**Background**

University and company laboratories develop coatings a few nanometres thick on single silicon wafers. Production machines for this are too large and too dear for them. They need a benchtop thermal atomic layer deposition system: it grows a film under vacuum from alternating pulses of chemical vapour. We are a small builder of vacuum instruments and expect to sell 30 a year. That volume pays for no moulds or press tools of our own, and two fitters do all the assembly.

**Goals**

- Coat one 150 mm wafer (SEMI M1) at up to 400 °C, with thickness even within 3 %.
- Hold four chemicals, each heated to 160 °C, and open or shut each one's vapour within 50 ms.
- Reach 0.005 mbar with the customer's 33 m³/h pump.
- Let one person change a wafer at the front by hand, without opening a gas joint.
- Keep whatever the operator grips below 60 °C.

**Constraints**

- In use, with service doors shut and hoses not counted: at most 900 mm deep while a wafer is being loaded, 700 mm wide and 1,000 mm high.
- At most 80 kg, so that two people can place it.
- It must not tip when 150 N presses down on its foremost point. A hose may tug any connection with 50 N.
- One 230 V, 16 A outlet feeds everything, including a pump that draws 6 A.
- Site connections: KF50 to the pump; KF50 to a building exhaust of at least 60 m³/h; 1/4 inch face seals for nitrogen and two reactant gases at up to 2.1 bar; compressed air at 6.2 to 7.6 bar in 1/4 inch tube.
- Loss of air or mains must shut off every chemical. None may be dosed while the machine is open.
- Electrical safety to IEC 61010-1.
- Build cost at most €30,000.

# The design

Positions: x runs forward from the rear panel, y across from the middle, z up from the bench. Sizes are in mm.

## What one outlet and one atmosphere allow

- **Mains.** Heaters for chuck, walls, manifold, sources, dose line and pump line take 600 + 800 + 150 + 320 + 75 + 120 = 2,065 W, or 9.0 A. The pump takes 6 A and the 24 V supply 0.6 A. That makes 15.6 A of 16 A, so the heaters together can grow by 90 W at most.
- **Vacuum.** The atmosphere presses on the lid with about 3.2 kN (200 diameter × 0.101 MPa), and on a door seal of 196 x 50 with about 950 N. That clamps the door with 2.1 N per mm of its 460 ring; what the squeeze takes is to be checked.
- **Tipping.** The front feet stand at x 357 and the foremost point at 660. With 65 kg centred near x 220, it takes 638 N × 137 / 303 = about 290 N to tip it.

## Loading a wafer without breaking a gas joint

| Option | Result |
|---|---|
| Door and heated chuck draw out together | Chosen: gas lines stay still, and the wafer is laid down in the open |
| Lid hinged over the wafer | Gas lines must flex or part at each load. The electrics over the chamber would be in the lid's way |
| Separate load lock | Needs a second pumped chamber and a gate valve, against the cost aim |

The loader moves 247 by hand, which brings the 160 chuck 21 clear of the chamber's mouth. A leaf catch holds the door on its ring until the vacuum takes over. The 3.5 cord lies in a groove 2.7 deep, so it is squeezed by 23 %.

The price is hand room. The console overhangs 110 of the wafer's 150, with about 120 of height under it. Chuck and walls could still be at 400 and 150 °C then, so the controller lets them heat, and carrier gas flow, only below 10 mbar. It opens the vent only once both are below 60 °C, with a broken thermocouple counted as hot, and until then the vacuum holds the door. That adds over 4 hours to each load, to be tested: chamber, lid and door hold 12 kg × 0.9 kJ/kg K × 90 K = 970 kJ above 60 °C, chuck and tray another 2.3 kg × 0.5 kJ/kg K × 340 K = 390 kJ, and together they lose about 0.23 m² × 0.05 W/m K × 70 K / 10 mm = 80 W through felt and air.

## One plate that everything is square to

A welded frame would have to be machined after welding before rails and chamber could stand on it. I screw a stand from 40 slotted profile and lay a 6 mm deck on it, which carries an upper frame of 20 profile. Chamber and master rail are dowelled to that deck, so the door meets its seal square.

Two beams carry the loader beyond the cabinet, propped by a cross rail under them at the front posts.

The door is hot and its guides are 180 apart: 180 × 23.6×10⁻⁶ × 130 K = 0.55 of growth. Two close guides would bind, so the left one floats by 0.7 each way.

## Hot at the wafer, cool in the hand

At 400 °C the chuck radiates about 0.045 m² × 9.8 kW/m² × 0.3 = 130 W to walls at 150 °C. The rest of the 600 W is for warming up. A vacuum passes little heat across a gap, so heater and thermocouple are brazed into the chuck.

Two steel arms, each 6 x 12 and 50 long, carry the chuck. They pass about 144 mm² × 17 W/m K × 250 K / 50 mm = 12 W to the door. A PEEK cover and grip stand between that door and the hand. The door bolts bear on ceramic spacers, because PEEK would creep under them.

A showerhead with 90 holes spreads the vapour 23 above the chuck. A disc under the chuck makes the pump draw evenly round its rim.

## Short pulses, no cold corner

The four sources hang in a ventilated box on the left side. Inside the cabinet, a leak would share its air with the mains gear.

Separate valves with unions would stand about 71 apart, and each union would need heating. I weld four valve bodies into one manifold at a pitch of 56 and screw them to a heated bar. The carrier gas runs past each seat, with only a short bore between.

Air opens each valve and a spring shuts it. At 6.2 bar the 32 piston gives π/4 × (32² − 6²) × 0.62 = 480 N, against about 270 N of spring at full lift. Lift is only 0.6.

The pump valve uses the same kind of cylinder with a 50 piston and 12 of lift. A bellows keeps its stem out of the vacuum. The pump line is 37 clear inside, and so is the KF50 flange at its end.

## Keeping chemicals shut in

A safety relay feeds the dose and reactant pilots only while loader and source door are shut, the exhaust draws, and the chamber is under 10 mbar. An upright plate parts the gas lines from the mains gear.

## Pieces for thirty machines a year

| Pieces | Material | Process, and what it asks |
|---|---|---|
| Stand, upper frame | 6063-T6 | Slotted profile, sawn and drilled; end screws, no welds |
| Deck | 6061-T6 | Laser; threads, countersinks and dowel holes drilled in one jig |
| Covers, floor, mounting plates | 5052-H32 | Laser and brake; mostly 2 thick, inside radius 2 |
| Chamber | 6061-T6 | One block, five-axis milled; heater bores gun drilled |
| Lid | 6061-T6 | Turned; seal face and spigot in one chucking |
| Door plate | 6061-T6 | Milled, seal face lapped |
| Door cover, grip | PEEK | Milled |
| Chuck, tray | 316L | Turned and milled; electropolished |
| Gas lines | 316L | Bent at one radius, 15 |
| Dose valves | 316L, PFA, 17-4PH, 316, 6061, spring steel | Milled and turned; springs coiled |
| Pump line | 304L | Turned flanges, welded |
| Pump valve | 304L, 316L, 316, 6061, spring steel | Turned and milled; bellows welded from leaves, spring coiled |
| Stop guard | Acetal | Turned |

Only the bellows' leaves need a press tool, so a maker who has one must be found.

Bought: guides, hinge, latch, flow controllers, gas valves, gauge, source cylinders, heaters, jackets, seals, touchscreen, rail-mounted electrics, connectors, fasteners, and the door's hot-surface label, which the model leaves out.

## Building from the deck outward

1. Stand, floor, loader beams, cable trough, deck, upper frame.
2. Chamber with heaters and lid; spool, pump valve and inner gas lines.
3. Rails, fascia, then the door with its chuck, aligned on the seal.
4. Electrics plate, wired on the bench.
5. Rear panel, pump tube, left panel, manifold, gas plate; leak test.
6. Sources and their box, console, remaining covers, exhaust, right panel; earth and insulation tests.

## Check against the brief

| Target | Verdict |
|---|---|
| 150 mm wafer | Met: pocket 151 x 0.7 |
| 400 °C | To be tested; 600 W against about 130 W radiated |
| Evenness 3 % | To be tested |
| Four sources at 160 °C | Four fitted, jackets rated 185 °C; temperature to be tested |
| 50 ms | To be tested; estimate 25 ms |
| 0.005 mbar | To be tested |
| Wafer change without opening a gas joint | Met: only door and chuck move, and no gas line is on them |
| Grip under 60 °C | Door grip to be tested. The source knobs stand on valves at 160 °C: their heat has to be worked out, and a heat break added if they pass 60 °C |
| 900 x 700 x 1,000 | Met: 775 x 593 x 901, over plugs, latch handle and exhaust port |
| 80 kg | Estimate 65 kg; to be weighed |
| 150 N without tipping | Estimate 290 N; to be tested |
| 50 N hose tug | To be tested; exhaust flange sees 21 MPa |
| 230 V, 16 A with pump | 15.6 A by the ratings; heater tolerance and the pump's start to be tested. A usual +5 % would add 103 W, so the controller must then keep a zone off |
| Site connections | Met: two KF50 flanges, 1/4 inch face seals and a 1/4 inch compression fitting for air; nitrogen connects twice, once for venting |
| Chemicals shut off on failure | Met: without air or mains, about 250 N of spring shuts each dose valve against at most π/4 × 20.8² × 0.21 MPa = 71 N of gas; the bought gas valves also close by spring |
| No dosing while open | Missed: loader and source door cut the pilots off, but the screwed covers don't. They need switches that cut off the same pilots, which the model doesn't have. Their places and leads have to be worked out, and a loop that they can share, since the safety relay has no input free |
| IEC 61010-1 | Open until a hot door has its own lock; then to be tested |
| €30,000 | Not costed; hand loading, slotted profile and flat sheet serve it. The parts list has to be priced before release |

Weak spots:

- The dose valves are our own, so the life of their seats must be proved.
- The exhaust duct must be drawn out before the chamber lid can come off.
- Loss of air also shuts the pump valve.
- Only the controller keeps a hot door shut. If it fails, nothing but a hot-surface label on the door's cover warns the hand. This stays open: the loader needs a lock released by a temperature switch of its own, which the model doesn't have.
- The source door swings about 325 out to the side.
- The mains inlet's tabs stay live with the isolator off, so they sit under a boot.

design.py (build123d, millimetres) builds the pieces and their assembly, and ends with product, the parts list, where each made piece names the folder of its shop programs. Its other words: bodies: what moves as one, the first standing still; joins: how the copies of a body hold; joints: a tree, each at 0 in the pose drawn; stops: copies that meet at the end of a range; springs: their two ends; order: each copy with the way it comes from, and how far; show: about six seconds of the product at work; bends: pressed aside as the other moves; yearly: how many are made in a year; spec: the ratings, loads, sizes and flows of such a product; drives: what moves each axis; tools: tool points with their payload; harnesses: wires and cables with their ends, holds and runs, cut to length. Part 1 of 9:

FILE: design.py
"""Benchtop thermal atomic layer deposition system for 150 mm wafers, with its loader pulled out.

x runs from the rear panel to the operator, y from the source box to the electrics, z up from the bench.
"""
import itertools
from collections import namedtuple
from math import asin, copysign, cos, degrees, radians, sin, sqrt, tan

from build123d import *


# ---- Cabinet
DEPTH, WIDTH, HEIGHT = 381, 381, 901
REACH = 279
SKIRT_Z = 56
T = 2  # every cover but the source box and its door, and the inside radius of its bends
BEND, EAR = 2 * T, T - 0.2  # a bend's outside radius; how far a flange runs on to close a corner
SIDE = WIDTH / 2 - T
NOTCH_R, PANEL_R, COVER_R, WINDOW_R = 1, 3, 4, 6  # corners
SEAM, TIGHT_SEAM, HOT_GAP = 0.5, 0.3, 3  # gaps between covers, and round what is hot
SERVICE_Z = 93, 353
SERVICE_W, BAY_W, BAY_Z, SOFFIT_L = 300, 240, (120, 270), 128
VENTS, VENT_SLOT, BAFFLE_W, BAFFLE_H, BAFFLE_GAP, BAFFLE_FOOT = (230, 610), (50, 4, 1.5), 116, 100, 14, 14

# ---- Stand and upper frame, of slotted profile
BIG, SMALL = 40, 20
Slot = namedtuple("Slot", "mouth lip room straight floor core corner screw key")
SLOTS = {BIG: Slot(8.2, 4.3, 20, 7, 12.2, 6.8, 3, 8, 6), SMALL: Slot(6.2, 1.8, 11, 3.4, 6.1, 4.2, 1.5, 5, 4)}
CELL, CELL_R, CELL_PITCH = 6, 1.5, 30.5  # the hollows in the big profile's corners
END_THREAD = 2.5  # diameters
STAND_Z0, STAND_Z1 = 58, 354
POST_X = (T + BIG / 2, DEPTH - 2 * T - BIG / 2)
POST_Y = SIDE - BIG / 2
LOW_Z, HIGH_Z, PROP_Z = 88, STAND_Z1 - BIG / 2, STAND_Z1 - 1.5 * BIG
SIDE_RAIL_L, CROSS_RAIL_L = POST_X[1] - POST_X[0] - BIG, 2 * POST_Y - BIG
BEAM_Y = 90
END_BEAM_X, END_BEAM_L = DEPTH + REACH - BIG / 2, 2 * BEAM_Y + BIG
BEAM_L = END_BEAM_X - POST_X[0] - BIG
FLOOR_Z, FLOOR_PLAY, FLOOR_FLANGE, FLOOR_SLOT, WELD_STUD_HOLE, WELD_STUD_FLANGE = LOW_Z + BIG / 2, 1, 21, (5, 80, 2), 6.5, 1
DECK_T, DECK_END, MAINS_NOTCH = 6, DEPTH + REACH - 4, (72, 34)
DECK_Z = STAND_Z1 + DECK_T
ROOF_Z = HEIGHT - 2 * T
UPPER_X, UPPER_Y = (T + SMALL / 2, 322), SIDE - SMALL / 2
TOP_Z, MID_Z = ROOF_Z - SMALL / 2, 575
UPPER_SIDE_L, UPPER_CROSS_L = UPPER_X[1] - UPPER_X[0] - SMALL, 2 * UPPER_Y - SMALL
FOOT_D, FOOT_H, FOOT_STUD_Z, POST_THREAD = 51, 18, 76, (12, 22)

# ---- Standard faces
TUBE_D, TUBE_WALL, TUBE_R = 6, 1, 15
TUBE_BORE = TUBE_D - 2 * TUBE_WALL
SEAL_D, SEAL_PITCH, SEAL_BORE, GASKET = 14.29, 1.411, 4.6, 0.7  # face seal 1/4, 9/16-18 UNF
MALE_L, FEMALE_L = 36, 18  # weld glands, from bead to tube end
SOCKET_D, SOCKET, AIR_TUBE_SEAT = TUBE_D + 0.1, 3, 6.4
Flange = namedtuple("Flange", "rim recess neck bore")
KF = {16: Flange(30, 17.2, 20, 16), 40: Flange(55, 41.2, 44, 37), 50: Flange(75, 52.2, 44, 37)}  # ISO 2861
KF_RIM, KF_RECESS, KF_WEB, KF_LEG, KF_ANGLE = 3, 2.5, 3.9, 65, 15
WAFER_D, WAFER_T, WAFER_FLAT = 150, 0.675, 57.5  # SEMI M1
PITCH = {3: 0.5, 4: 0.7, 5: 0.8, 6: 1, 8: 1.25, 12: 1.75}
TAP_DRILL = {3: 2.5, 4: 3.3, 5: 4.2, 6: 5, 8: 6.8, 12: 10.2}
CLEAR = {3: 3.4, 4: 4.5, 5: 5.5, 6: 6.6}
CLINCH = {3: 4.2, 4: 5.4, 5: 6.4}
RIVET_HOLE, STUD_HOLE, TUBE_HOLE, GROMMET_HOLE, GLAND_HOLE, LOOM_HOLE, DECK_HOLE = 2.7, 4, 8, 12, 20, 17, 28
POST_HOLE, FEED_HOLE, DUCT_HOLE = 7.1, 14, 56
AIR_THREAD, FITTING_L, AIR_ELBOW_Z = 5, 14, 7  # push-in fittings for tube 4
WASHER_T, LOCK_WASHER_T, LUG_T, LUG_L, LUG_AXIS, EARTH_NUT_H = 0.8, 0.5, 0.8, 16, 2.5, 3.2
EDGE, SMALL_EDGE, LEAD_IN_ANGLE = 0.5, 0.2, 20  # chamfers
COUNTERBORE = {3: 6, 5: 9.5}
BARB, BARB_L = 0.2, 1  # holds a plastic ring in when heat has relaxed its press fit
DOWEL_PRESS, DOWEL_PLAY, SPIGOT_PLAY, FREE_PLAY = 0.02, 0.1, 0.1, 0.2

# ---- Chamber
AXIS_X, AXIS_Z = 190, 415
CHAMBER_BACK, CHAMBER_FRONT, CHAMBER_W, CHAMBER_H = 120, 146, 240, 90
CHAMBER_Z0, CHAMBER_Z1 = AXIS_Z - CHAMBER_H / 2, AXIS_Z + CHAMBER_H / 2
BORE_D, BORE_FLOOR = 190, -27
SLIT_W, SLIT_H, SLIT_R, CHAMBER_EDGE = 176, 30, 11, 1
DOOR_RING = (196, 50, 20, 3.5)  # width, height and corner of the cord's centre line; cord
DOOR_GROOVE = (-1.65, 2.85)  # its walls, from that line: the ring is stretched over the inner one
DOOR_NIB, DOOR_NIBS = (1.3, 3, 9, 2), (-52, 0, 52)  # height, flat, foot and blend of a nib that pinches the cord; their places
LID_RING, INLET_RING, SPOOL_RING, SHEATH_RING = (198, 3.5), (66, 2.5), (46, 2.5), (6, 1.5)
LID_D, LID_T, LID_SPIGOT, LID_PLAY = 236, 14, 14, 0.5
PLENUM_D, PLENUM_H, SHOWER_D, SHOWER_T = 160, 6, 186, 3
INLET_D, SPOOL_D, FLANGE_T = 100, 80, 10
INLET_Z = CHAMBER_Z1 + LID_T
STUB_Z = INLET_Z + FLANGE_T - SOCKET + MALE_L
HEAT_SHIELD_D, SHIELD_T, SHIELD_POST_D, SHIELD_POST_H = 170, 0.8, 6, 8
WALL_HEATER_D, WALL_HEATER_L, HEATER_PLAY, HEATER_END_ROOM, HEATER_TAB, HEATER_TAB_T = 10, 200, 0.1, 2, 12, 1
LID_PORT_D, SHOWER_HOLE_D, CHAMBER_SPACER_D, FOOT_SLOT_L = 5, 2, 18, 8.5
CHAMBER_DOWEL, CHAMBER_DOWEL_X, DOWEL_DEPTH, DOWEL_SLOT_L = (6, 24), (125, -100), 10, 10  # a hole by the door, a slot at the rear
THREAD_L = {"lid": 14, "chamber": 17, "spool": 12, "heat shield": 9, "thermocouple": 12, "thermostat": 8, "inlet flange": 12,
            "showerhead": 7, "chuck": 5.5, "tray": 9.5, "gland plate": 7.5, "door": 9, "grip": 13, "saddle": 13, "dose body": 7,
            "air port": 5.5, "earth": 8, "heater": 9}  # blind threads, by what is screwed there
QUILT, HEATER_WINDOW, SENSOR_WINDOW, SENSOR_WINDOW_AT = 10, (16, 70, 4), (124, 48, 6), (20, 12)  # the jacket's thickness, and its windows

# ---- Loader
STROKE = 247
DOOR_X, CHUCK_X = AXIS_X + CHAMBER_FRONT + STROKE, AXIS_X + STROKE
CHUCK_D, CHUCK_Z, CHUCK_T, TRAY_T, ARM_H = 160, 410, 10, 4, 12
POCKET_D, POCKET_H = WAFER_D + 1, 0.7
TWEEZER_NOTCH, TWEEZER_H = (26, 22, 3.5), 2  # lets a paddle of 20 reach 8 under the wafer
ARM_Y, ARM_X, TRAY_WINDOW_X, TRAY_R, TRAY_BAR_W, SHEATH_GAP = (20, 26), 82, 88, 4.5, 90, 30
SHEATH_D, SHEATH_Y, HEATER_RINGS, HOOK_R, HOOK_L, TIP_ROOM_D = 3, 11, (66, 48, 30), 8, 12, 3.5
END_SLEEVE_D, END_SLEEVE_L, SHEATH_GROOVE = 6, 30, SHEATH_D + 0.1  # a sheath's sealed end; its groove leaves 0.05 for the braze
SHEATH_Z, SHEATH_WAY, SHEATH_GLAND = CHUCK_Z + SHEATH_D / 2, END_SLEEVE_D + 0.1, (8.3, 2.1)
GROOVE_DEEP, SLEEVE_DROP = (SHEATH_D + SHEATH_GROOVE) / 2, (SHEATH_WAY - SHEATH_D) / 2 + 0.25
PLATE_W, PLATE_H, PLATE_T, GLAND_PLATE, GLAND_T, EAR_T = 236, 80, 14, (50, 14, 3), 3, 8
PLATE_R, REGISTER, REGISTER_DEEP = 6.5, (TRAY_BAR_W + 8, ARM_H + 0.1, 3.5), 1
SHEATH_END, TRAY_BAR_X = CHAMBER_FRONT + PLATE_T + GLAND_T, CHAMBER_FRONT - EAR_T
COVER_W, COVER_H, COVER_T, COVER_ROOM = 250, 90, 32, 27
COVER_BACK, COVER_BEVEL, CROWN_Z, CROWN_LEAN, CROWN_R = 0.5, 5, 14, 4, (4, 8)
COVER_PLAY, WIRE_ROOM_W, WIRE_ROOM_Z, COVER_GAP, RECESS_R, BLOCK_RECESS = 0.4, 140, -8, 1.5, 3.5, (6.5, 4)
DOOR_SPACER_D, DOOR_SPACER_HOLE = 10, 11
GRIP_W, GRIP_L, GRIP_T, GRIP_Z = 160, 44, 13, 410.5
GRIP_FOOT, GRIP_R, GRIP_NOSE_R, GRIP_COVE, GRIP_LAND = (2, 14), 12, 8, 4, 1
RAIL_Y, RAIL_L, RAIL_W, RAIL_H = BEAM_Y, 290, 12, 8
BLOCK_X, BLOCK_L, BLOCK_BODY_L, BLOCK_W, BLOCK_H, BLOCK_SKIRT = 622, 34.5, 22, 27, 13, 3
RAIL_X = BLOCK_X + BLOCK_L / 2 - RAIL_L
RAIL_DOWEL, GUIDE_PLAY = (3, 8), 0.04
Guide = namedtuple("Guide", "race side_play")  # the corners of the race in a rail's side, by depth and height; the block's play each way
MASTER = Guide(race=((0, 4.5), (1, 5.5), (0, 6.5)), side_play=GUIDE_PLAY)
FLOATING = Guide(race=((0, 3.5), (2, 3.5), (2, 6), (0, 6)), side_play=0.7)  # the hot door grows 0.55 between the guides
BUFFER_D, BUFFER_H = 10, 6
STOP_X, STOP_Y = BLOCK_X + (BLOCK_L + BUFFER_D) / 2, RAIL_Y + 10
CATCH_X, CATCH_Y, CATCH_FOOT, CATCH_W, CATCH_T, CATCH_R = 340, 0, 10, 16, 0.5, 2
CATCH_LEGS = (15, 17), (30, 8), (-75, 8)  # bend and length of the leaf, of the slope that holds the door, and of the lead-in
DOOR_POST_X, DOOR_POST_W, DOOR_POST_H = (DOOR_X + COVER_ROOM - BLOCK_X, 14), 30, 37
POST_TOE, CHEEK_H, CHEEK_R = 16, 29, 36
POST_WEB, POST_SCREW_SEAT, DOOR_BOLT_SINK = 13, 13, 6
TOW_Y, BUSH_PRESS = -58, 0.08  # where the chuck's leads go down through the deck
TOW_X, TOW_BLADE_Y, TOW_W, TOW_FOOT, TOW_TIES = DOOR_X + PLATE_T, TOW_Y + 6.5, 12, 26, ((8, 351), (-19, 324.5))
TOW_TAB, TOW_TAB_Z, TIE_NOTCH = (20, 9), 380.5, 4
TOW_SLOT, TOW_NOTCH, TROUGH_WALL, TROUGH_KEY_HOLE = (STROKE + 18, 16, 3), 14, 24, 11
TROUGH_X, TROUGH_Z = (260, END_BEAM_X - BIG / 2 - 1), STAND_Z1 - BIG + 1
FLEX_D, CORD_D, LEAD_D = 5.7, 5, 3  # 3 x 0.75 mm2: in silicone where it moves, in PTFE where it is fixed; a sensor's lead
CLIP_BORE, CLIP_D, CLIP_ARM, CLIP_T, CLIP_POST_H = 8, 11.4, 13, 2, 20
SLOT_X, SLOT_Y = TOW_X + 6.5 - STROKE / 2, TOW_Y + 1
CLIP_X, LOOP_Y, LOOP_Z = 455, 18, TROUGH_Z + T + CLIP_D / 2  # at the middle of the arm's travel; the flex rolls in a bend of five diameters
LOOP_L = 282  # half the stroke, the bend, and 40 to spare
FEED_Y, FEED_Z, FEED_CLIP_AT = 24, TROUGH_Z + CLIP_POST_H + CLIP_D / 2, (400, 58)  # the leads come in over that bend

# ---- Pump line
PUMP_Z, PORT_X = 188, -40
PIPE_D, PIPE_BORE = 40, 37
KF40_L, KF50_L, PIPE_SOCKET, WELD_PLAY = 14, 8, 4, 0.1
SPOOL_Z, PIPE_X = PUMP_Z + KF_LEG + KF_WEB, AXIS_X - KF_LEG - KF_WEB
SPOOL_TUBE_Z, PUMP_TUBE_X = SPOOL_Z + KF40_L - PIPE_SOCKET, PORT_X + KF50_L - PIPE_SOCKET
SPOOL_TUBE_L, PUMP_TUBE_L = DECK_Z + PIPE_SOCKET - SPOOL_TUBE_Z, PIPE_X - KF40_L + PIPE_SOCKET - PUMP_TUBE_X
BRANCH_Z, GAUGE_Y, GAUGE_STUB_L = 291, -50, 35
VENT_Z, VENT_ORIFICE = 304, 0.6  # the vent blows past the gauge's mouth, and fills the chamber in 15 s
CLAMP_ROOM, CLAMP_ROOM_Z = (90, 70, 34), (KF_LEG - 8, KF_LEG + KF_WEB + KF40_L + 1)  # in the jacket, round the valve's upper clamp
SADDLE_X, SADDLE_T, SADDLE_W, SADDLE_H, SADDLE_GAP = 70, 20, 30, 66, 1
SADDLE_FOOT = FLOOR_Z + T - PUMP_Z
VENT_Y, VENT_HOLE, BULKHEAD_L, AIR_Y, AIR_HOLE, AIR_INLET = 105, 14.5, 24, 60, 11.5, (20, 18)

# ---- Pump valve, heights along its stem from the axis of its side port
VALVE_D, VALVE_BORE, VALVE_Z, VALVE_BEVEL, VALVE_SEAT_Z, VALVE_RIM_D, VALVE_RIM_T = 74, 60, (-35, 38), 8, -22, 88, 8
VALVE_PORT, VALVE_PORT_L = KF[40]._replace(neck=PIPE_D), KF_LEG + VALVE_Z[0] + PIPE_SOCKET
POPPET_D, POPPET_T, POPPET_BOSS_D, POPPET_TOP = 51, 6, 16, 0
POPPET_RING, POPPET_PIN_PITCH = (39, 3.5), 24
DOVETAIL_D, DOVETAIL_MOUTH, DOVETAIL_W, DOVETAIL_ANGLE, DOVETAIL_VENT = 43, 3.1, 6, 60, 6.2  # the ring's groove stretches it by 1%
BELLOWS_D, BELLOWS_BORE, BELLOWS_PLY, BELLOWS_FOLDS, BELLOWS_FREE = 39, 26, 0.13, 32, 49
BELLOWS_FLANGE_T, BELLOWS_RING, SPIGOT_D, SPIGOT_H, LEAK_GROOVE = 5, (62, 2.5), 24, 2, (3, 1)
LIP_T, LIP_GAP, LIP_NECK_D, LIP_ROOTS = 0.5, 2, 35, (VALVE_SEAT_Z + POPPET_T, VALVE_Z[1] - SPIGOT_H)
BELLOWS_Z = LIP_ROOTS[0] + LIP_GAP + LIP_T, LIP_ROOTS[1] - LIP_GAP - LIP_T
BELLOWS_L, CYLINDER_FOOT = BELLOWS_Z[1] - BELLOWS_Z[0], VALVE_Z[1] + BELLOWS_FLANGE_T
GUIDE_SEAT, GUIDE_PRESS, GUIDE_Z, POPPET_STEM_RING, POPPET_GLAND = 16, 0.04, (44, 54), (10, 2), (13.2, 2.8)

# ---- Gas sticks
STICK_Y = (-84, -28, 28)  # nitrogen and two reactants, one behind another
VALVE_AXIS, VALVE_HALF, MFC_HALF, ELBOW_LEG = 12.7, 35.3, 74.5, 28
STICK_X, MFC_Z, GAS_Z = -T - VALVE_AXIS, 584, 771
STICK_PITCH = MFC_HALF + GASKET + VALVE_HALF
STICK_END = STICK_PITCH + VALVE_HALF + GASKET
GAS_TIP_X = 30
CHECK_D, CHECK_L = 20, 56  # the check valves on the lid
GAS_LIFT, KNOB_TURN, GAS_AIR_PORT = 0.8, 270, (21, 33)
GAS_PLATE_Y, GAS_PLATE_Z, GAS_PLATE_LAP, GAS_WINDOW_Z = (-128, 90), 420, 18, (445, GAS_Z + GLAND_HOLE)
VENT_X = BULKHEAD_L + GASKET + VALVE_HALF
VENT_STUB_Y = PIPE_BORE / 2 - 0.5 + MALE_L

# ---- Source box, door and hood
BOX_X, BOX_Z, BOX_DEEP = (23, 369), (350, 650), 150
BOX_T, BOX_LIP = 3, 19  # box and door take a hand's push against the door's stop
BOX_Y, BOX_BEND = -WIDTH / 2 - BOX_DEEP, 2 * BOX_T
FLAP_X, FLAP_Z, FLAP_GAP = (46, 354), (367, 629), 1.5
HINGE_X, HINGE_Z, HINGE_L, KNUCKLE_D, LEAF_W, LEAF_T, RIVET_OFF = 42, 498, 236, 7, 13, 1.5, 9
FLAP_SWING, RIVET_D, RIVET_HEAD = 180, 2.5, 4.5
LATCH_X, LATCH_Z = 325.5, 512
LATCH_HOLE, LATCH_FLATS, LATCH_GRIP, CAM_REACH, CAM_W, CAM_R, CAM_T, CAM_SQUARE = 16.3, 14.3, 22, 30, 18, 8, 3, 6.2
STRIKE_X, STRIKE_INSET, STRIKE_SENSOR, LATCH_PLAY, STIFFENER, PAN_INSET = 346, 10, 7.5, 0.6, 11, BOX_T + BEND
STRIKE_RAMP, STRIKE_DRAW = (4, 12, 32), 2.5  # over the latch's axis: the ramp's top and foot and the end of its notch; its rise
PAN_X, PAN_Y = (BOX_X[0] + PAN_INSET, BOX_X[1] - PAN_INSET), (BOX_Y + PAN_INSET, -WIDTH / 2 - PAN_INSET)
PAN_SEAL_W, PAN_SEAL_T = 10, 4.5  # the sponge strip behind the pan, unsqueezed
BRACE_W, GUSSET, GUSSET_TIP, GUSSET_R, BOX_EARTH = 29, (40, 75), 12, 10, (110, BOX_Y + 24)
HOOD_X, HOOD_Z, HOOD_CORNER, HOOD_GAP = (11, 381), (635, 826), 6, 0.3
HOOD_HOLES, HOOD_HOLE_D = [(374, 706), (374, 789)], 3
HANGER_H, HANGER_SHELF, HOOD_PIN_X = 22, 36, (100, 290)
DUCT_X, DUCT_Z, DUCT_D, DUCT_BORE, DUCT_L = 92, 520, 50, 47, WIDTH + 10
DUCT_FLANGE_W, DUCT_FLANGE_H, DUCT_FLANGE_T, PRESSURE_TAP = DUCT_X + 40, 80, 2 * T, (140, 570)
INTAKE_D, INTAKE_COUNT, INTAKE_PITCH, INTAKE_Y = 12, 10, 20, -70  # holes in the duct, which face the dose line's unions
EXHAUST_PORT, EXHAUST_PORT_L = KF[50]._replace(neck=DUCT_D, bore=DUCT_BORE), 30

# ---- Manifold and dose valves, heights from the carrier bore
DOSE_PITCH, BODY_W, BODY_Z, BODY_R, CARRIER_OFF = 56, 30, (-12, 20), 1.5, 7.5
DOSE_X = [90 + k * DOSE_PITCH for k in range(4)]
MANIFOLD_Z, END_RUN = 675, 40
BAR_T, BAR_Z, BAR_SPACER, BAR_SCREW_Z = 20, (-32, 18), 24, -25
BAR_HEATER_D, BAR_HEATER_L, HEATER_LOCK, LOCK_THREAD = 6.5, 180, 15, 4
BAR_SPACER_D, BAR_SPACER_BORE, BAR_SPACER_FLOOR = 14, 12, 2
BAR_X = (DOSE_X[0] - 18, DOSE_X[-1] + 18)
MANIFOLD_Y = -WIDTH / 2 - BAR_SPACER - BAR_T - BODY_W / 2
CARRIER_Y = MANIFOLD_Y + CARRIER_OFF
END_X, END_TIP_Y = (DOSE_X[0] - END_RUN, DOSE_X[-1] + END_RUN), -154
LINK_L = DOSE_PITCH - BODY_W + 2 * SOCKET
DROP_Z = MANIFOLD_Z + BODY_Z[0] + SOCKET - LINK_L
SOURCE_Z = DROP_Z - FEMALE_L - GASKET - VALVE_HALF
SOURCE_D, SOURCE_NECK, SOURCE_L, JACKET_BORE, JACKET_WINDOW = 38, 30, 110, 37, 34
LAGGING, PRESS_STUD_D, CUFF_D, CUFF_END = 5, 10, 27, 3
JACKET_D, BAND_D = JACKET_BORE + 2 * LAGGING, TUBE_D + 2 * LAGGING
RACK_Z, RACK_END, RACK_LAP, CRADLE_D = SOURCE_Z - 103, 41, 24, JACKET_D + 1
TONGUE_D, TONGUE_W, TONGUE_ANGLES, TONGUE_SLIT = SOURCE_D + 1, 12, (0, 120, 240), (14, 6)  # three reach through a jacket to the bare cylinder
KEEPER_Y, KEEPER_INSET = (MANIFOLD_Y - 42, MANIFOLD_Y - 8), 8
UNION_D, UNION_Z = 22.4, (-22.5, 9)  # the room round a face seal's two nuts, from its male bead
FINE, NUT_THREAD, NECK_THREAD = 1, 22, 12  # the fine pitch, and two threads that have it
RELIEF, RELIEF_DEEP = 2 * FINE, 0.8 * FINE
SEAT_Z, SEAT_D, SEAT_H, SEAT_BORE, SEAT_PRESS, THROAT_D, OUTLET_D = 8, 9.6, 3, 5, 0.08, 3.8, 3.5
WELL_D, WELL_H = 19.4, 0.4  # the seat stands so far out of its groove
DIAPHRAGM_D, DIAPHRAGM_T = 20.8, 0.2
BONNET_Z, WAIST_D, WAIST_Z = (SEAT_Z + DIAPHRAGM_T, 52), 9, (30, 40)
NUT_Z, NUT_FLATS, NUT_HEAD_D, NUT_HEAD_H, NUT_BEVEL, BODY_THREAD_Z = 13, 24, 27, 8, (2, 60), 11.5
BUTTON_D, BUTTON_TOP, BUTTON_ROOM = 10.2, BONNET_Z[0] + 3, 1
STEM_TIP_R, STEM_RING, STEM_GLAND = 0.4, (6, 1.5), (8.3, 2.15)
BOSS_D, BOSS_Z, BOSS_FLATS, BOSS_FLATS_L = 20, (42, 54), 17, 8

# ---- Spring-return air cylinders of the dose valves and the pump valve, at the heights of their valves
Spring = namedtuple("Spring", "outer wire active_coils free_length fitted_length")
Actuator = namedtuple("Actuator", "outside bore cap_thread piston_z ring guide_d guide_h stem stem_thread lift spring")
DOSE = Actuator(outside=38, bore=32, cap_thread=34, piston_z=65, ring=(28, 2.5), guide_d=15, guide_h=6,
                stem=6, stem_thread=4, lift=0.6, spring=Spring(21, 2.8, 3.5, 30.5, 22))
POPPET = Actuator(outside=58, bore=50, cap_thread=52, piston_z=68, ring=(46, 2.5), guide_d=32, guide_h=12,
                  stem=10, stem_thread=6, lift=12, spring=Spring(44, 5, 4, 65, 50))
FLOOR_DROP, PORT_DROP, WELL_DROP = 1, 6, 8.5  # under the piston: the bore's floor, the air port, and the well round the stem
WELL_ROOM, AIR_FLAT_L, AIR_FLAT_DEEP = 2, 10, 1
STEM_PLAY, STEM_ENDS, SPARE_THREAD = 0.06, {4: (7, 3, 1.5), 6: (11, 4.4, 2)}, 2  # an end's length, and its relief's diameter and length
PISTON_PLAY, PISTON_H, PISTON_GROOVE = 0.1, 8, 3.4
CAP_L, CAP_T, VENT_D, PIN_HOLE, PIN_INSET = 7, 4, 4, (3, 3), 5
LIFT_SCREW, LIFT_SCREW_L, LIFT_THREAD_L, DOSE_VENT, PISTON_FLATS, PISTON_FLATS_L = 5, 35, 10, (0, 12.5), 24, 6

# ---- Console
KNEE_X, KNEE_Z, CHIN_Z, TILT = 422, 827, 541, 10
SOFFIT_Z = CHIN_Z + T
SLOPE_L = (KNEE_Z - SOFFIT_Z - T - BEND - BEND * sin(radians(TILT))) / cos(radians(TILT))
CONSOLE_FLANGE, CONSOLE_INSET, HEAD_SCREW_Z, SLOPE_SCREWS = 22, 16.5, 887, (14, 143, 272)
SCREEN_W, SCREEN_H, SCREEN_AT, BEZEL_T, SCREEN_DEEP, BEZEL_LAP = 300, 235, 143.5, 7, 36, 8
CLAMP_W, CLAMP_T, CLAMP_REACH, JACK_L = 16, 4, 15, 40
GLASS_W, GLASS_H, GLASS_Z, GLASS_ROOM = 218, 164, (BEZEL_T - 2, BEZEL_T - 0.5), 1.2
STOP_Z, GUARD_D, GUARD_L, GUARD_FLOOR, STOP_PUSH = 863, (65, 61), 39.5, 3, 4
RESET_Y, RESET_D = 70, 16  # behind the guard
STOP_HOLE, GUARD_BORE, GUARD_RIM_R, GUARD_FLOOR_R = 22.3, 54, 2, 1
FASCIA_X = UPPER_X[1] + SMALL / 2

# ---- Electrics
MAINS_Y, MAINS_Z, SOCKET_Z, SOCKET_DROP, SOCKET_HOLE = 120, 368, 304, 5, 14
SHROUD_L, SHROUD_W, PLUG_DEPTH, PIN_L, SHROUD_WINDOW, SHROUD_FRAME, SHROUD_WINDOW_AT = 52, 32, 20, 15, (12, 9), (19, 18, 2), 35.5
SOCKET_W, SOCKET_SIDE_SCREWS = 44, ((-12, 8.5), (12, 8.5))
MAINS_W, MAINS_H, BOOT_WALL, BOOT_L, BOOT_STRETCH = 29.6, 23.6, 1.5, 32, 1.6
ISOLATOR_Y, ISOLATOR_Z, ISOLATOR_D, ISOLATOR_L = 140, 473, 32, 38
FAN_Y, FAN_Z, FAN_W, FAN_BORE = 125, 780, 60, 57
PLATE_Y, PLATE_X, PLATE_Z = 66, (UPPER_X[0] + SMALL / 2, UPPER_X[1] - SMALL / 2), (562, 895)
PLATE_FLANGE, PLATE_SCREW, PLATE_NOTCH = 20, 16, 16
DIN_X, DIN_L, DIN_H, DIN_Z, TRUNK_Z = 30, 281, 7.5, (583, 720, 854), (650.5, 789.5)
# Each duct stands 12 clear of the gear, for the fingers, and is as high as the gear's clamps, so that the wires run straight into its slots
TRUNK_W, TRUNK_H, TRUNK_WALL, TRUNK_BEAD, POLE_PITCH, SHOULDER = 25, 80, 0.8, 0.5, 9, (14, 18)
HEATER_TERMINALS, HEAT_ZONES = 10, 9
RAIL_UNITS = {  # rail, middle of the first copy, copies, width, height, depth; their poles face the slots of the wiring ducts
    "Mains filter": (0, 48, 1, 36, 85, 68), "Heat breaker": (0, 174, 1, 17.5, 85, 68), "Breaker": (0, 138, 2, 17.5, 85, 68),
    "Contactor": (0, 205.5, 1, 45, 78, 80), "Terminal": (0, 239.5, HEATER_TERMINALS + 1, 5.5, 50, 50),
    "Solid state relay": (1, 39, HEAT_ZONES, 17.5, 90, 88), "Temperature limiter": (1, 205.5, 1, 22.5, 90, 85),
    "Fuse module": (1, 236.5, 1, 35.5, 90, 85), "Power supply": (1, 282, 1, 55, 90, 88), "Controller": (2, 115.5, 1, 150, 80, 70),
    "Thermocouple module": (2, 219, 1, 53.5, 80, 70), "Safety relay": (2, 273, 1, 53.5, 80, 70)}
UNDER, OVER = -1, 1
Tiers = namedtuple("Tiers", "sides count pitch bore")  # the clamps of a pole, one behind another from the shoulder toward the rail
TIERS = {**dict.fromkeys(RAIL_UNITS, Tiers((UNDER, OVER), 2, 11, 5)), "Terminal": Tiers((UNDER, OVER), 3, 8, 4),
         **dict.fromkeys(("Temperature limiter", "Fuse module"), Tiers((OVER,), 6, 5, 3.5)),
         **dict.fromkeys(("Controller", "Thermocouple module", "Safety relay"), Tiers((UNDER,), 8, 4, 2.8))}
FIRST_TIER, FUNNEL = 7, 3  # behind the shoulder; the depth of a clamp's mouth
COIL_CLAMPS = 17, 23, 29, 35  # the contactor's coil and mirror contact, from the rail
UNIT_GAP, BRACKET_X, BRACKET, BRIDGE_PIN = 0.5, (232.5, 306.5), (8, 44, 34), (2, 8)
SWITCH_X, SWITCH_Z, SWITCH_D, SWITCH_H = 110, 625, 58, 28
ISLAND_X, ISLAND_Z, PILOT_PITCH, PILOTS = 240, 760, 12, 9
BOARD_X, BOARD_Z, BOARD_W, BOARD_H, BOARD_T, STANDOFF = 120, 840, 100, 70, 1.6, 8
BOARD_R, BOARD_HOLE_D, PLUG_PITCH = 2, 3.2, 5.08
BOARD_PLUGS = {"supply": (42, 7.5), "controller": (-10, 27), "pilots": (-10, -27)}

# ---- Sockets, glands and tie mounts
Socket = namedtuple("Socket", "thread flats barrel mouth")
POWER_SOCKET, SENSOR_SOCKET, SOCKET_BACK, PANEL_NUT_H = Socket(16, 19, 15, 12), Socket(10, 13, 10, 10), 9, 3  # for plugs M12 and M8
CABLE_GLAND, SCREENED_D, PAIR_D = Socket(12, 15, 14, 17), 3.4, 2.4  # screened cable and twisted pair, in PTFE
MFC_SOCKET_X, MFC_PLUG, MFC_PLUG_Z, MFC_CABLE_Z = 5, (31, 15, 2), (80, 100), 93  # D-sub 9, IEC 60807-3
ISLAND_SOCKET, AIR_SWITCH_SOCKET, ISLAND_INLET = (0, 79, 10), (16, -98, 8), (-15, -80, 7)  # mouths: D-sub 15, M8, push-in 6
SCREEN_SUPPLY, SCREEN_LINK, CONTROLLER_LINK = (0, 80), (70, 80), (64, 8)  # pluggable terminal 5.08; RJ45, IEC 60603-7
RJ45, LEAD_CAP, GAUGE_SOCKET = (11.9, 8.2, 2), 8, (-25, 0, -72)  # the socket's mouth; a cartridge heater's end; M12, in the gauge's side
TAB_L, TAB_PITCH, RESET_TABS, SWITCH_TAB_Z = 7, 10, 7, 18  # flat tabs for push-on receptacles, DIN 46244
INLET_TABS, ISOLATOR_POLES, ISOLATOR_CLAMP = {"L": (-6.5, -4), "N": (6.5, -4), "PE": (0, 4)}, 12, (13, -29)
MOUNT, MOUNT_EYE, MOUNT_HOLE, MOUNT_SCREW_X, MOUNT_FOOT_T = (12, 10, 6), (5, 2, 4), 4.8, 10.5, 2.5  # a saddle, and the eye for its tie

UP, DOWN, FRONT, REAR, LEFT, RIGHT = (0, 0, 1), (0, 0, -1), (1, 0, 0), (-1, 0, 0), (0, -1, 0), (0, 1, 0)
CUT, MIDDLE = Mode.SUBTRACT, ((0, 0),)


def both(size, about=0):
    return about - size, about + size


def grid(*axes):
    """Every combination of the coordinates; each is a number or several."""
    return list(itertools.product(*[a if isinstance(a, (tuple, list)) else (a,) for a in axes]))


def row(count, pitch, about=0):
    return [about + (k - (count - 1) / 2) * pitch for k in range(count)]


def polar(radius, angle):
    return radius * cos(radians(angle)), radius * sin(radians(angle))


def circle(d, count, start=0):
    return [polar(d / 2, start + 360 * k / count) for k in range(count)]


def mirrored(half):
    """The corners of an outline that is symmetric about its first axis."""
    return half + [(c[0], -c[1], *c[2:]) for c in reversed(half)]


def upright(half):
    """The corners of a section that is symmetric about its second axis."""
    return half + [(-u, v) for u, v in reversed(half)]


def seat_z(air):
    """Where the cap of an air cylinder seats its spring."""
    return air.piston_z + PISTON_H + air.spring.fitted_length


def stop_z(air):
    """Where the top of its piston stops."""
    return air.piston_z + PISTON_H + air.guide_h + air.lift


def cap_z(air):
    return seat_z(air) + CAP_L + CAP_T


def on_slope(down, behind):
    """x and z of a point so far down the console's slope and so far behind its face."""
    c, s = polar(1, TILT)
    return KNEE_X + down * s - behind * c, KNEE_Z - down * c - behind * s


# ---- Hole patterns, each shared by the pieces that it joins
DECK_SIDE_HOLES = grid((100, 280), both(POST_Y)) + grid((220, 394, 519), both(BEAM_Y))
DECK_END_HOLES = grid(END_BEAM_X, both(50))
DECK_MOUNTS, PANEL_EARTH = grid((165, 275), 155) + grid((165, 280), -155) + [(40, 80)], (200, POST_Y)
WALL_TERMINALS = grid((124, 272), 137)  # each takes the leads of the two wall heaters over it
DECK_CABLE_HOLES, DECK_POST_HOLES, DECK_EARTH = grid(58, both(129)), grid(UPPER_X, both(UPPER_Y)), (48, 50)
DECK_WAYS, TUBE_BUNDLE_D = [*MIDDLE, *(polar(9.5, angle) for angle in (90, 150, 210, 300))], 10
FLOOR_HOLES, FLOOR_VENTS = grid(POST_X, both(100)), grid(row(8, 15, 240), both(60))
FLOOR_STUDS = grid(both(115, AXIS_X), FLOOR_Z + 15)
RAIL_HOLES = grid(row(12, 25, RAIL_L / 2), 0)
BLOCK_HOLES, CATCH_HOLES = grid(both(7.5), both(10)), grid(0, both(4))
TROUGH_HOLES_X = (TROUGH_X[0] + 30, TROUGH_X[1] - 30)
SENSOR_HOLES, FLAP_SENSOR_Z = grid(both(9), 0), 580
LOADER_SENSOR = BLOCK_X - STROKE - BLOCK_BODY_L / 2 + 1, RAIL_Y - 22.5  # the guide block's steel reaches its middle 1 before the door is shut
CHAMBER_FEET = grid(both(102), both(52))
DECK_THREADS = {
    3: [*grid([RAIL_X + x for x, _ in RAIL_HOLES], both(RAIL_Y)), *[(LOADER_SENSOR[0] + x, LOADER_SENSOR[1]) for x, _ in SENSOR_HOLES],
        *[(CATCH_X, CATCH_Y + y) for _, y in CATCH_HOLES], *WALL_TERMINALS],
    4: [DECK_EARTH, PANEL_EARTH, *[(x + MOUNT_SCREW_X, y) for x, y in DECK_MOUNTS]], 5: grid(STOP_X, both(STOP_Y))}
DECK_DOWELS = {CHAMBER_DOWEL: [(AXIS_X + x, 0) for x in CHAMBER_DOWEL_X],
               RAIL_DOWEL: grid(both(RAIL_L / 2 - 20, RAIL_X + RAIL_L / 2), RAIL_Y - (RAIL_W + RAIL_DOWEL[0]) / 2)}
LID_BOLTS, SHOWER_BOLTS = circle(220, 8, 22.5), circle(174, 6)
INLET_BOLTS, SPOOL_BOLTS, SHIELD_POSTS = circle(86, 4, 45), circle(66, 4, 45), circle(120, 3)
INLET_PORTS = grid(0, (STICK_Y[1], 0, STICK_Y[2]))
SHOWER_HOLES = [p for k in range(1, 6) for p in circle(30 * k - 10, 6 * k)]
WALL_HEATERS = grid(-107, both(17)) + grid(114, both(27))  # x and z: behind the bore, and under and over the slit
HEATER_SCREWS = [(x, z - copysign(HEATER_TAB, z)) for x, z in WALL_HEATERS]
WALL_SENSOR, THERMOSTAT, CHAMBER_EARTH, DOOR_EARTH, DOOR_CLIP_HOLE = (70, 0), (30, 0), (-30, 0), (-28, -24), (TOW_Y + CLIP_ARM, -22)
TOW_SCREWS = grid(both(4, TOW_BLADE_Y + 13.5), TOW_TAB_Z - AXIS_Z)
CHUCK_SCREWS = circle(148, 6, 30) + circle(30, 2, 90)
EAR_Y, EAR_Z = 36, CHUCK_Z - TRAY_T + ARM_H / 2
SHEATHS, GLAND_HOLES = grid(row(3, SHEATH_Y), SHEATH_Z - AXIS_Z), grid(both(20), SHEATH_Z - AXIS_Z)
DOOR_BOLT_Z, GRIP_HOLES, CHUCK_TERMINAL_Z = (383, 399), grid(both(32), GRIP_Z + GRIP_T / 2 - AXIS_Z), 6
CHUCK_TERMINALS = grid(both(38), CHUCK_TERMINAL_Z)  # upright; one for mains and earth, one for the thermocouples
CHUCK_POLES, WALL_POLES, CERAMIC_W, CERAMIC_H, CERAMIC_CLAMP_Z = (-12, -6, 6, 12), (-6, 6), 14, 10, 6
TRAY_BOLTS, DOOR_BOLTS = grid(both(EAR_Y), EAR_Z - AXIS_Z), grid(both(RAIL_Y), [z - AXIS_Z for z in DOOR_BOLT_Z])
POST_BOLTS = grid(0, [z - DECK_Z - BLOCK_H for z in DOOR_BOLT_Z])
COVER_RECESSES = [(COVER_ROOM, DECK_Z + BLOCK_H + DOOR_POST_H + COVER_GAP - AXIS_Z + COVER_H / 2),
                  (COVER_ROOM - BLOCK_RECESS[0], BLOCK_RECESS[1])]  # floor and height, for a post and for its guide block
SADDLE_BOLTS, SADDLE_FEET, VALVE_BOLTS = grid(0, both(26.5)), grid(0, both(7, -SADDLE_W / 2)), circle(80, 4, 45)
REAR_POST_HOLES = grid(UPPER_X[0], (471, 602, 869))
FRONT_POST_HOLES = grid(UPPER_X[1], (471, 602, 869))
CONSOLE_HOLES = [(KNEE_X - CONSOLE_INSET, HEAD_SCREW_Z)] + [on_slope(s, CONSOLE_INSET) for s in SLOPE_SCREWS]
STAND_HOLES_Z, REAR_HOLES_Z, FASCIA_HOLES_Z, FRONT_HOLES_Z = (130, 260), (400, 620, 850), (385, 520), (76, HIGH_Z)
ROOF_HOLES, HEAD_HOLES, CHIN_HOLES = grid((60, 270), both(UPPER_Y)), grid(408, both(120)), grid(454, both(120))
THUMB_Y, THUMB_Z = 135, (124.5, PROP_Z)
BOX_HOLES = grid((BOX_X[0] + 16, BOX_X[1] - 16), (385, 470, 615))
HANGER_HOLES, HOOD_SCREW_X, HOOD_SCREW_OUT = grid((60, 210, 360), HOOD_Z[1] - 15), (22, 370), 16
RACK_HOLES = grid((DOSE_X[0], DOSE_X[-1]), RACK_Z - 13)
RACK_X = DOSE_X[0] - RACK_END, DOSE_X[-1] + RACK_END
KEEPER_HOLES = grid((RACK_X[0] + KEEPER_INSET, RACK_X[1] - KEEPER_INSET), MANIFOLD_Y - RACK_LAP + KEEPER_INSET)
FRAME_RIVETS, FLAP_RIVETS = grid(-RIVET_OFF, row(5, 56)), grid(RIVET_OFF, row(6, 45))
BOX_RIVET_HOLES, FLAP_RIVET_HOLES = ([(HINGE_X + u, HINGE_Z + v) for u, v in rivets] for rivets in (FRAME_RIVETS, FLAP_RIVETS))
DUCT_SCREWS, DUCT_INTAKES = grid(UPPER_X[0], both(28, DUCT_Z)), grid(0, row(INTAKE_COUNT, INTAKE_PITCH, WIDTH / 2 - INTAKE_Y))
VENT_SLOTS, BAFFLE_HOLES = grid(both(30, VENTS[0]), row(8, 10, VENTS[1])), grid(both(72, VENTS[0]), both(35, VENTS[1]))
BOX_GROMMET, LOOM_WAYS, MAINS_GROMMET, PLATE_GROMMET = (272, 596), circle(7, 2), (286, 535), (223.5, 630)
DUCT_GROMMETS = grid((48, 188, 296), TRUNK_Z[1])  # from the gas side into the upper duct: rear loom, valve board, front loom
HEAT_SOCKETS, SENSOR_SOCKETS, FLAP_SOCKET = grid([x - 14 for x in DOSE_X], 390), grid([x + 14 for x in DOSE_X], 410), (298, 620)
PANEL_MOUNTS, BRACE_MOUNT = [(90, 618), (230, 618), (338, 585), (38, 700)], (350, -280)
PLATE_MOUNTS, FLANGE_MOUNTS_Z = [*grid(188, (826, 755, 688)), (50, 694.5)], (645, 735)
DOSE_GROMMETS, EARTH_GROMMETS = grid(DOSE_X, MANIFOLD_Z + DOSE.piston_z - PORT_DROP), [(60, 725), (34, 765)]
BAR_HOLES = grid((DOSE_X[0] + DOSE_PITCH / 2, DOSE_X[-1] - DOSE_PITCH / 2), BAR_SCREW_Z)
BODY_HOLES, BAR_HEATER_Z, BAR_SENSOR_Z = grid(both(10), -7.5), 9, -17
BAR_BODY_HOLES = [(x + u, v) for x in DOSE_X for u, v in BODY_HOLES]
GAS_PLATE_HOLES = grid((GAS_PLATE_Y[0] + 8, GAS_PLATE_Y[1] - 8), (430, 660, 860))
VALVE_FEET, MFC_FEET = [(-6.5, -6.5), (6.5, 6.5)], [(-34.5, -9), (34.5, 9)]  # MFC foot, 69 x 18
STICK_FEET = MFC_FEET + [(at + u, v) for at in both(STICK_PITCH) for u, v in VALVE_FEET]
STICK_WAYS = [y + GAS_AIR_PORT[0] + AIR_ELBOW_Z for y in STICK_Y]
STICK_GLANDS, STICK_GROMMETS = grid(STICK_WAYS, MFC_Z + 13), grid(STICK_WAYS, MFC_Z + STICK_PITCH)
FAN_HOLES, MAINS_HOLES, SOCKET_HOLES = grid(both(25), both(25)), grid(both(21), 0), grid(both(16), -SOCKET_DROP)
EARTH_STUD, MAINS_EARTH, PLATE_EARTH, BOND_STUD = (-90, 199), (114, 410), (58, 571), (112, 578)
LEFT_EARTH, RIGHT_EARTH, HOOD_EARTH = (66, 785), (70, 430), (150, BOX_Y + 40)
HINGE_EARTH, FLAP_EARTH = (84, BOX_Y + 22), (62, 470)
ISOLATOR_HOLES = grid(both(18), both(18))
SCREEN_CLAMPS = grid(both(SCREEN_W / 2 - BEZEL_LAP - 10), both(70))
DIN_HOLES_X, TRUNK_HOLES_X, TRUNK_SLOTS = (15, DIN_L - 10), (36, DIN_L - 34), row(31, POLE_PITCH, 139.5)
ISLAND_HOLES, SWITCH_HOLES = grid(0, both(61)), grid(both(SWITCH_D / 2 + 6), 0)
BOARD_HOLES = grid(both(BOARD_W / 2 - 5), both(BOARD_H / 2 - 5))

# ---- Runs of the bent tubes, from weld to weld
LINE_FOOT_Z, LINE_END_Y = STUB_Z + GASKET + FEMALE_L, END_TIP_Y + GASKET + FEMALE_L
LINE_REAR_X = GAS_TIP_X + GASKET + FEMALE_L
DOSE_RUN = [(END_X[1], LINE_END_Y, MANIFOLD_Z), (END_X[1], 0, MANIFOLD_Z), (AXIS_X, 0, MANIFOLD_Z), (AXIS_X, 0, LINE_FOOT_Z)]

CARRIER_RUN = [(END_X[0], LINE_END_Y, MANIFOLD_Z), (END_X[0], STICK_Y[0], MANIFOLD_Z), (100, STICK_Y[0], MANIFOLD_Z),
               (100, STICK_Y[0], GAS_Z), (LINE_REAR_X, STICK_Y[0], GAS_Z)]
REACTANT_RUN = [(LINE_REAR_X, 0, GAS_Z), (AXIS_X, 0, GAS_Z), (AXIS_X, 0, LINE_FOOT_Z + CHECK_L + GASKET)]
VENT_RUN = [(VENT_X + VALVE_HALF + GASKET + MALE_L, VENT_Y, PUMP_Z), (AXIS_X, VENT_Y, PUMP_Z), (AXIS_X, VENT_Y, VENT_Z),
            (AXIS_X, VENT_STUB_Y + GASKET + FEMALE_L, VENT_Z)]
HEATED_RUN = [(BAR_X[1] + 1, CARRIER_Y, MANIFOLD_Z), (END_X[1], CARRIER_Y, MANIFOLD_Z), *DOSE_RUN[1:3], (AXIS_X, 0, INLET_Z + FLANGE_T + 2)]
END_LEG = END_RUN - BODY_W / 2 + SOCKET
END_TUBE_RUN = [(0, 0, 0), (END_LEG, 0, 0), (END_LEG, END_TIP_Y - MALE_L - CARRIER_Y, 0)]


# ======== Features. Each works on the part being built, between two heights over the plane "on".

def block(x0, x1, y0, y1, z0, z1, mode=Mode.ADD):
    with Locations(((x0 + x1) / 2, (y0 + y1) / 2, (z0 + z1) / 2)):
        Box(abs(x1 - x0), abs(y1 - y0), abs(z1 - z0), mode=mode)


def rod(d, z0, z1, at=MIDDLE, on=Plane.XY, mode=Mode.ADD):
    with Locations(*[on.location * Pos(u, v, (z0 + z1) / 2) for u, v in at]):
        Cylinder(d / 2, abs(z1 - z0), mode=mode)


def drill(d, z0, z1, at=MIDDLE, on=Plane.XY):
    rod(d, z0, z1, at, on, CUT)


def tap(d, mouth, end, at=MIDDLE, on=Plane.XY):
    """Blind threads, drilled two pitches deeper than they are tapped."""
    drill(d, mouth, end, at, on)
    drill(TAP_DRILL[d], end, end + 2 * PITCH[d] * (1 if end > mouth else -1), at, on)


def countersink(d, mouth, end, at=MIDDLE):
    """Holes for ISO 10642 heads."""
    drill(CLEAR[d], mouth, end, at)
    with Locations(*[Pos(u, v, mouth) * Rot(0 if end > mouth else 180, 0, 0) for u, v in at]):
        Cone(1.12 * d, d / 2, 0.62 * d, align=(Align.CENTER, Align.CENTER, Align.MIN), mode=CUT)


def rivet_holes(at):
    """Countersunk in a sheet's upper face, for heads of 90 degrees."""
    drill(RIVET_HOLE, 0, BOX_T, at)
    with Locations(*[(u, v, BOX_T) for u, v in at]):
        Cone(RIVET_D / 2, RIVET_HEAD / 2, (RIVET_HEAD - RIVET_D) / 2, align=(Align.CENTER, Align.CENTER, Align.MAX), mode=CUT)


def outline(corners, on=Plane.XY):
    """A sketch through corners (u, v) or (u, v, radius)."""
    with BuildSketch(on) as sketch:
        Polygon(*[c[:2] for c in corners], align=None)
        for u, v, radius in (c for c in corners if len(c) == 3):
            fillet(sketch.vertices().sort_by_distance((u, v, 0))[0], radius)
    return sketch.sketch


def prism(corners, z0, z1, on=Plane.XY, mode=Mode.ADD):
    extrude(outline(corners, on.offset(z0)), amount=z1 - z0, dir=on.z_dir, mode=mode)


def slab(w, h, corner, z0, z1, at=MIDDLE, on=Plane.XY, mode=Mode.ADD):
    with BuildSketch(on.offset(z0)) as sketch:
        with Locations(*at):
            RectangleRounded(w, h, corner)
    extrude(sketch.sketch, amount=z1 - z0, dir=on.z_dir, mode=mode)


def window(u0, u1, v0, v1, corner, deep=T):
    slab(u1 - u0, v1 - v0, corner, 0, deep, [((u0 + u1) / 2, (v0 + v1) / 2)], mode=CUT)


def hexagon(flats, z0, z1, on=Plane.XY, mode=Mode.ADD):
    prism(circle(flats / cos(radians(30)), 6), z0, z1, on, mode)


def turned(profile, on=Plane.XY, mode=Mode.ADD):
    """Revolves corners (r, z) or (r, z, radius) about the normal of the plane."""
    revolve(outline(profile, Plane(on.origin, on.x_dir, -on.y_dir)), Axis(on.origin, on.z_dir), mode=mode)


def break_rim(d, z, way, size=EDGE, angle=45):
    """Chamfers the end at z of a round that runs on that way along the axis."""
    turned([(d / 2 - size, z), (d / 2, z), (d / 2, z + way * size / tan(radians(angle)))], mode=CUT)


def break_mouth(d, z, way, size=EDGE, angle=45):
    """Chamfers the mouth at z of a bore that runs on that way along the axis."""
    turned([(d / 2, z), (d / 2 + size, z), (d / 2, z + way * size / tan(radians(angle)))], mode=CUT)


def turn_down(d, outside, z0, z1):
    """Turns a round down to d between two shoulders."""
    turned([(d / 2, z0), (outside / 2, z0), (outside / 2, z1), (d / 2, z1)], mode=CUT)


def barb(d, z, way, proud=BARB, length=BARB_L):
    """A catch at z behind a hole of d, which tapers that way along the axis to its lead-in."""
    turned([(0, z), (d / 2 + proud, z), (d / 2 - proud, z + way * length), (0, z + way * length)])


def break_outline(part, axis, size=EDGE):
    """Chamfers the outline of both end faces along an axis."""
    faces = part.faces().filter_by(axis).sort_by(axis)
    chamfer(faces[0].outer_wire().edges() + faces[-1].outer_wire().edges(), size)


def groove_depth(cord):
    """Squeezes a face seal by about 23%."""
    return round(0.77 * cord, 1)


def groove_walls(ring):
    bore, cord = ring
    return bore, bore + 2 * round(1.3 * cord, 1)


def ring_groove(ring, face, way):
    turn_down(*groove_walls(ring), face, face + way * groove_depth(ring[1]))


def fold(start, end, *legs, t=T, ears=(0, 0)):
    """A flange on an edge of a sheet that lies on z = 0, to the left of that edge.

    Each leg is (angle, flat length) or (angle, flat length, inside radius); a positive angle folds up.
    Ears widen the first flat at the start and at the end, to close a corner.
    """
    edge = Vector(*end) - Vector(*start)
    along = edge.normalized()
    out, up, at = along.cross(Vector(UP)), Vector(UP), Vector(*start, t / 2)

    def section(before, after):
        ends = at - along * before, at + edge + along * after
        return Face(Wire.make_polygon([ends[k] + up * (s * t / 2) for k, s in ((0, -1), (1, -1), (1, 1), (0, 1))]))

    for angle, flat, *radius in legs:
        side = 1 if angle > 0 else -1
        centre = at + up * (side * ((radius[0] if radius else t) + t / 2))
        add(Solid.revolve(section(0, 0), abs(angle), Axis(centre, along * -side)))
        swing = Axis((0, 0, 0), along * -side)
        at = centre + (at - centre).rotate(swing, abs(angle))
        out, up = out.rotate(swing, abs(angle)), up.rotate(swing, abs(angle))
        add(Solid.extrude(section(*ears), out * flat))
        at, ears = at + out * flat, (0, 0)


def seal_bead(on):
    turned([(3.3, -0.4), (4.55, -0.4), (4.1, 0), (3.75, 0)], on)


def male_end(on, length, spanner=True):
    """Face seal 1/4 male, its bead in the plane and looking along the normal."""
    turned([(0, -0.4), (6.1, -0.4), (6.1, -4.8), (SEAL_D / 2, -4.8), (SEAL_D / 2, -15.7), (TUBE_D / 2, -15.7),
            (TUBE_D / 2, -length), (0, -length)], on)
    seal_bead(on)
    if spanner:
        hexagon(15.9, -22, -15.7, on)


def female_end(on, length):
    """Face seal 1/4 female: a gland and the captive nut that turns on it, drawn as one"""
    hexagon(19.05, -7.9, 12.7, on)
    for face, way in ((-7.9, 1), (12.7, -1)):
        turned([(9.2, face), (11.2, face), (11.2, face + 2 * way)], on, CUT)
    drill(SEAL_D, -0.4, 12.7, on=on)
    rod(TUBE_D, -length, -7.9, on=on)
    seal_bead(on)


def kf_back(flange, d):
    """How thick a KF flange is at diameter d."""
    return KF_RIM + (flange.rim - d) / 2 * tan(radians(KF_ANGLE))


def kf_end(flange, length):
    """A KF flange, its face on z = 0 and looking up."""
    rim, recess, neck, bore = (d / 2 for d in flange)
    turned([(bore, -length), (neck, -length), (neck, -kf_back(flange, flange.neck)), (rim, -KF_RIM), (rim, 0),
            (recess, 0), (recess, -KF_RECESS), (bore, -KF_RECESS)])


def facing(point, way, across=None):
    """A plane at a point, looking one way."""
    return Plane(point, x_dir=across or (RIGHT if way[0] else FRONT), z_dir=way)


def ports(half):
    """The two sealing planes of a unit whose flow runs along x."""
    return [facing((-half, 0, 0), REAR, UP), facing((half, 0, 0), FRONT, UP)]


def sleeve(outside, bore, length, edge=0):
    with BuildPart() as part:
        rod(outside, 0, length)
        drill(bore, 0, length)
        if edge:
            break_outline(part, Axis.Z, edge)
    return part.part


def bent_tube(run, outside=TUBE_D, bore=TUBE_BORE):
    """A tube along a run, its origin at the run's first point."""
    with BuildPart() as part:
        with BuildLine() as path:
            FilletPolyline(*[Vector(p) - Vector(run[0]) for p in run], radius=TUBE_R)
        with BuildSketch(Plane((0, 0, 0), z_dir=Vector(run[1]) - Vector(run[0]))):
            Circle(outside / 2)
            Circle(bore / 2, mode=CUT)
        sweep(path=path.wire())
    return part.part


# ======== Frame

def profile_section(size):
    mouth, lip, room, straight, floor, core, corner, *_ = SLOTS[size]
    face = size / 2
    half = [(face + 1, mouth / 2), (face - lip, mouth / 2), (face - lip, room / 2), (face - straight, room / 2),
            (face - floor, room / 2 - floor + straight)]
    with BuildSketch() as sketch:
        RectangleRounded(size, size, corner)
        with PolarLocations(0, 4):
            Polygon(*half, *[(u, -v) for u, v in reversed(half)], align=None, mode=CUT)
        Circle(core / 2, mode=CUT)
        if size == BIG:
            with GridLocations(CELL_PITCH, CELL_PITCH, 2, 2):
                RectangleRounded(CELL, CELL, CELL_R, mode=CUT)
    return sketch.sketch
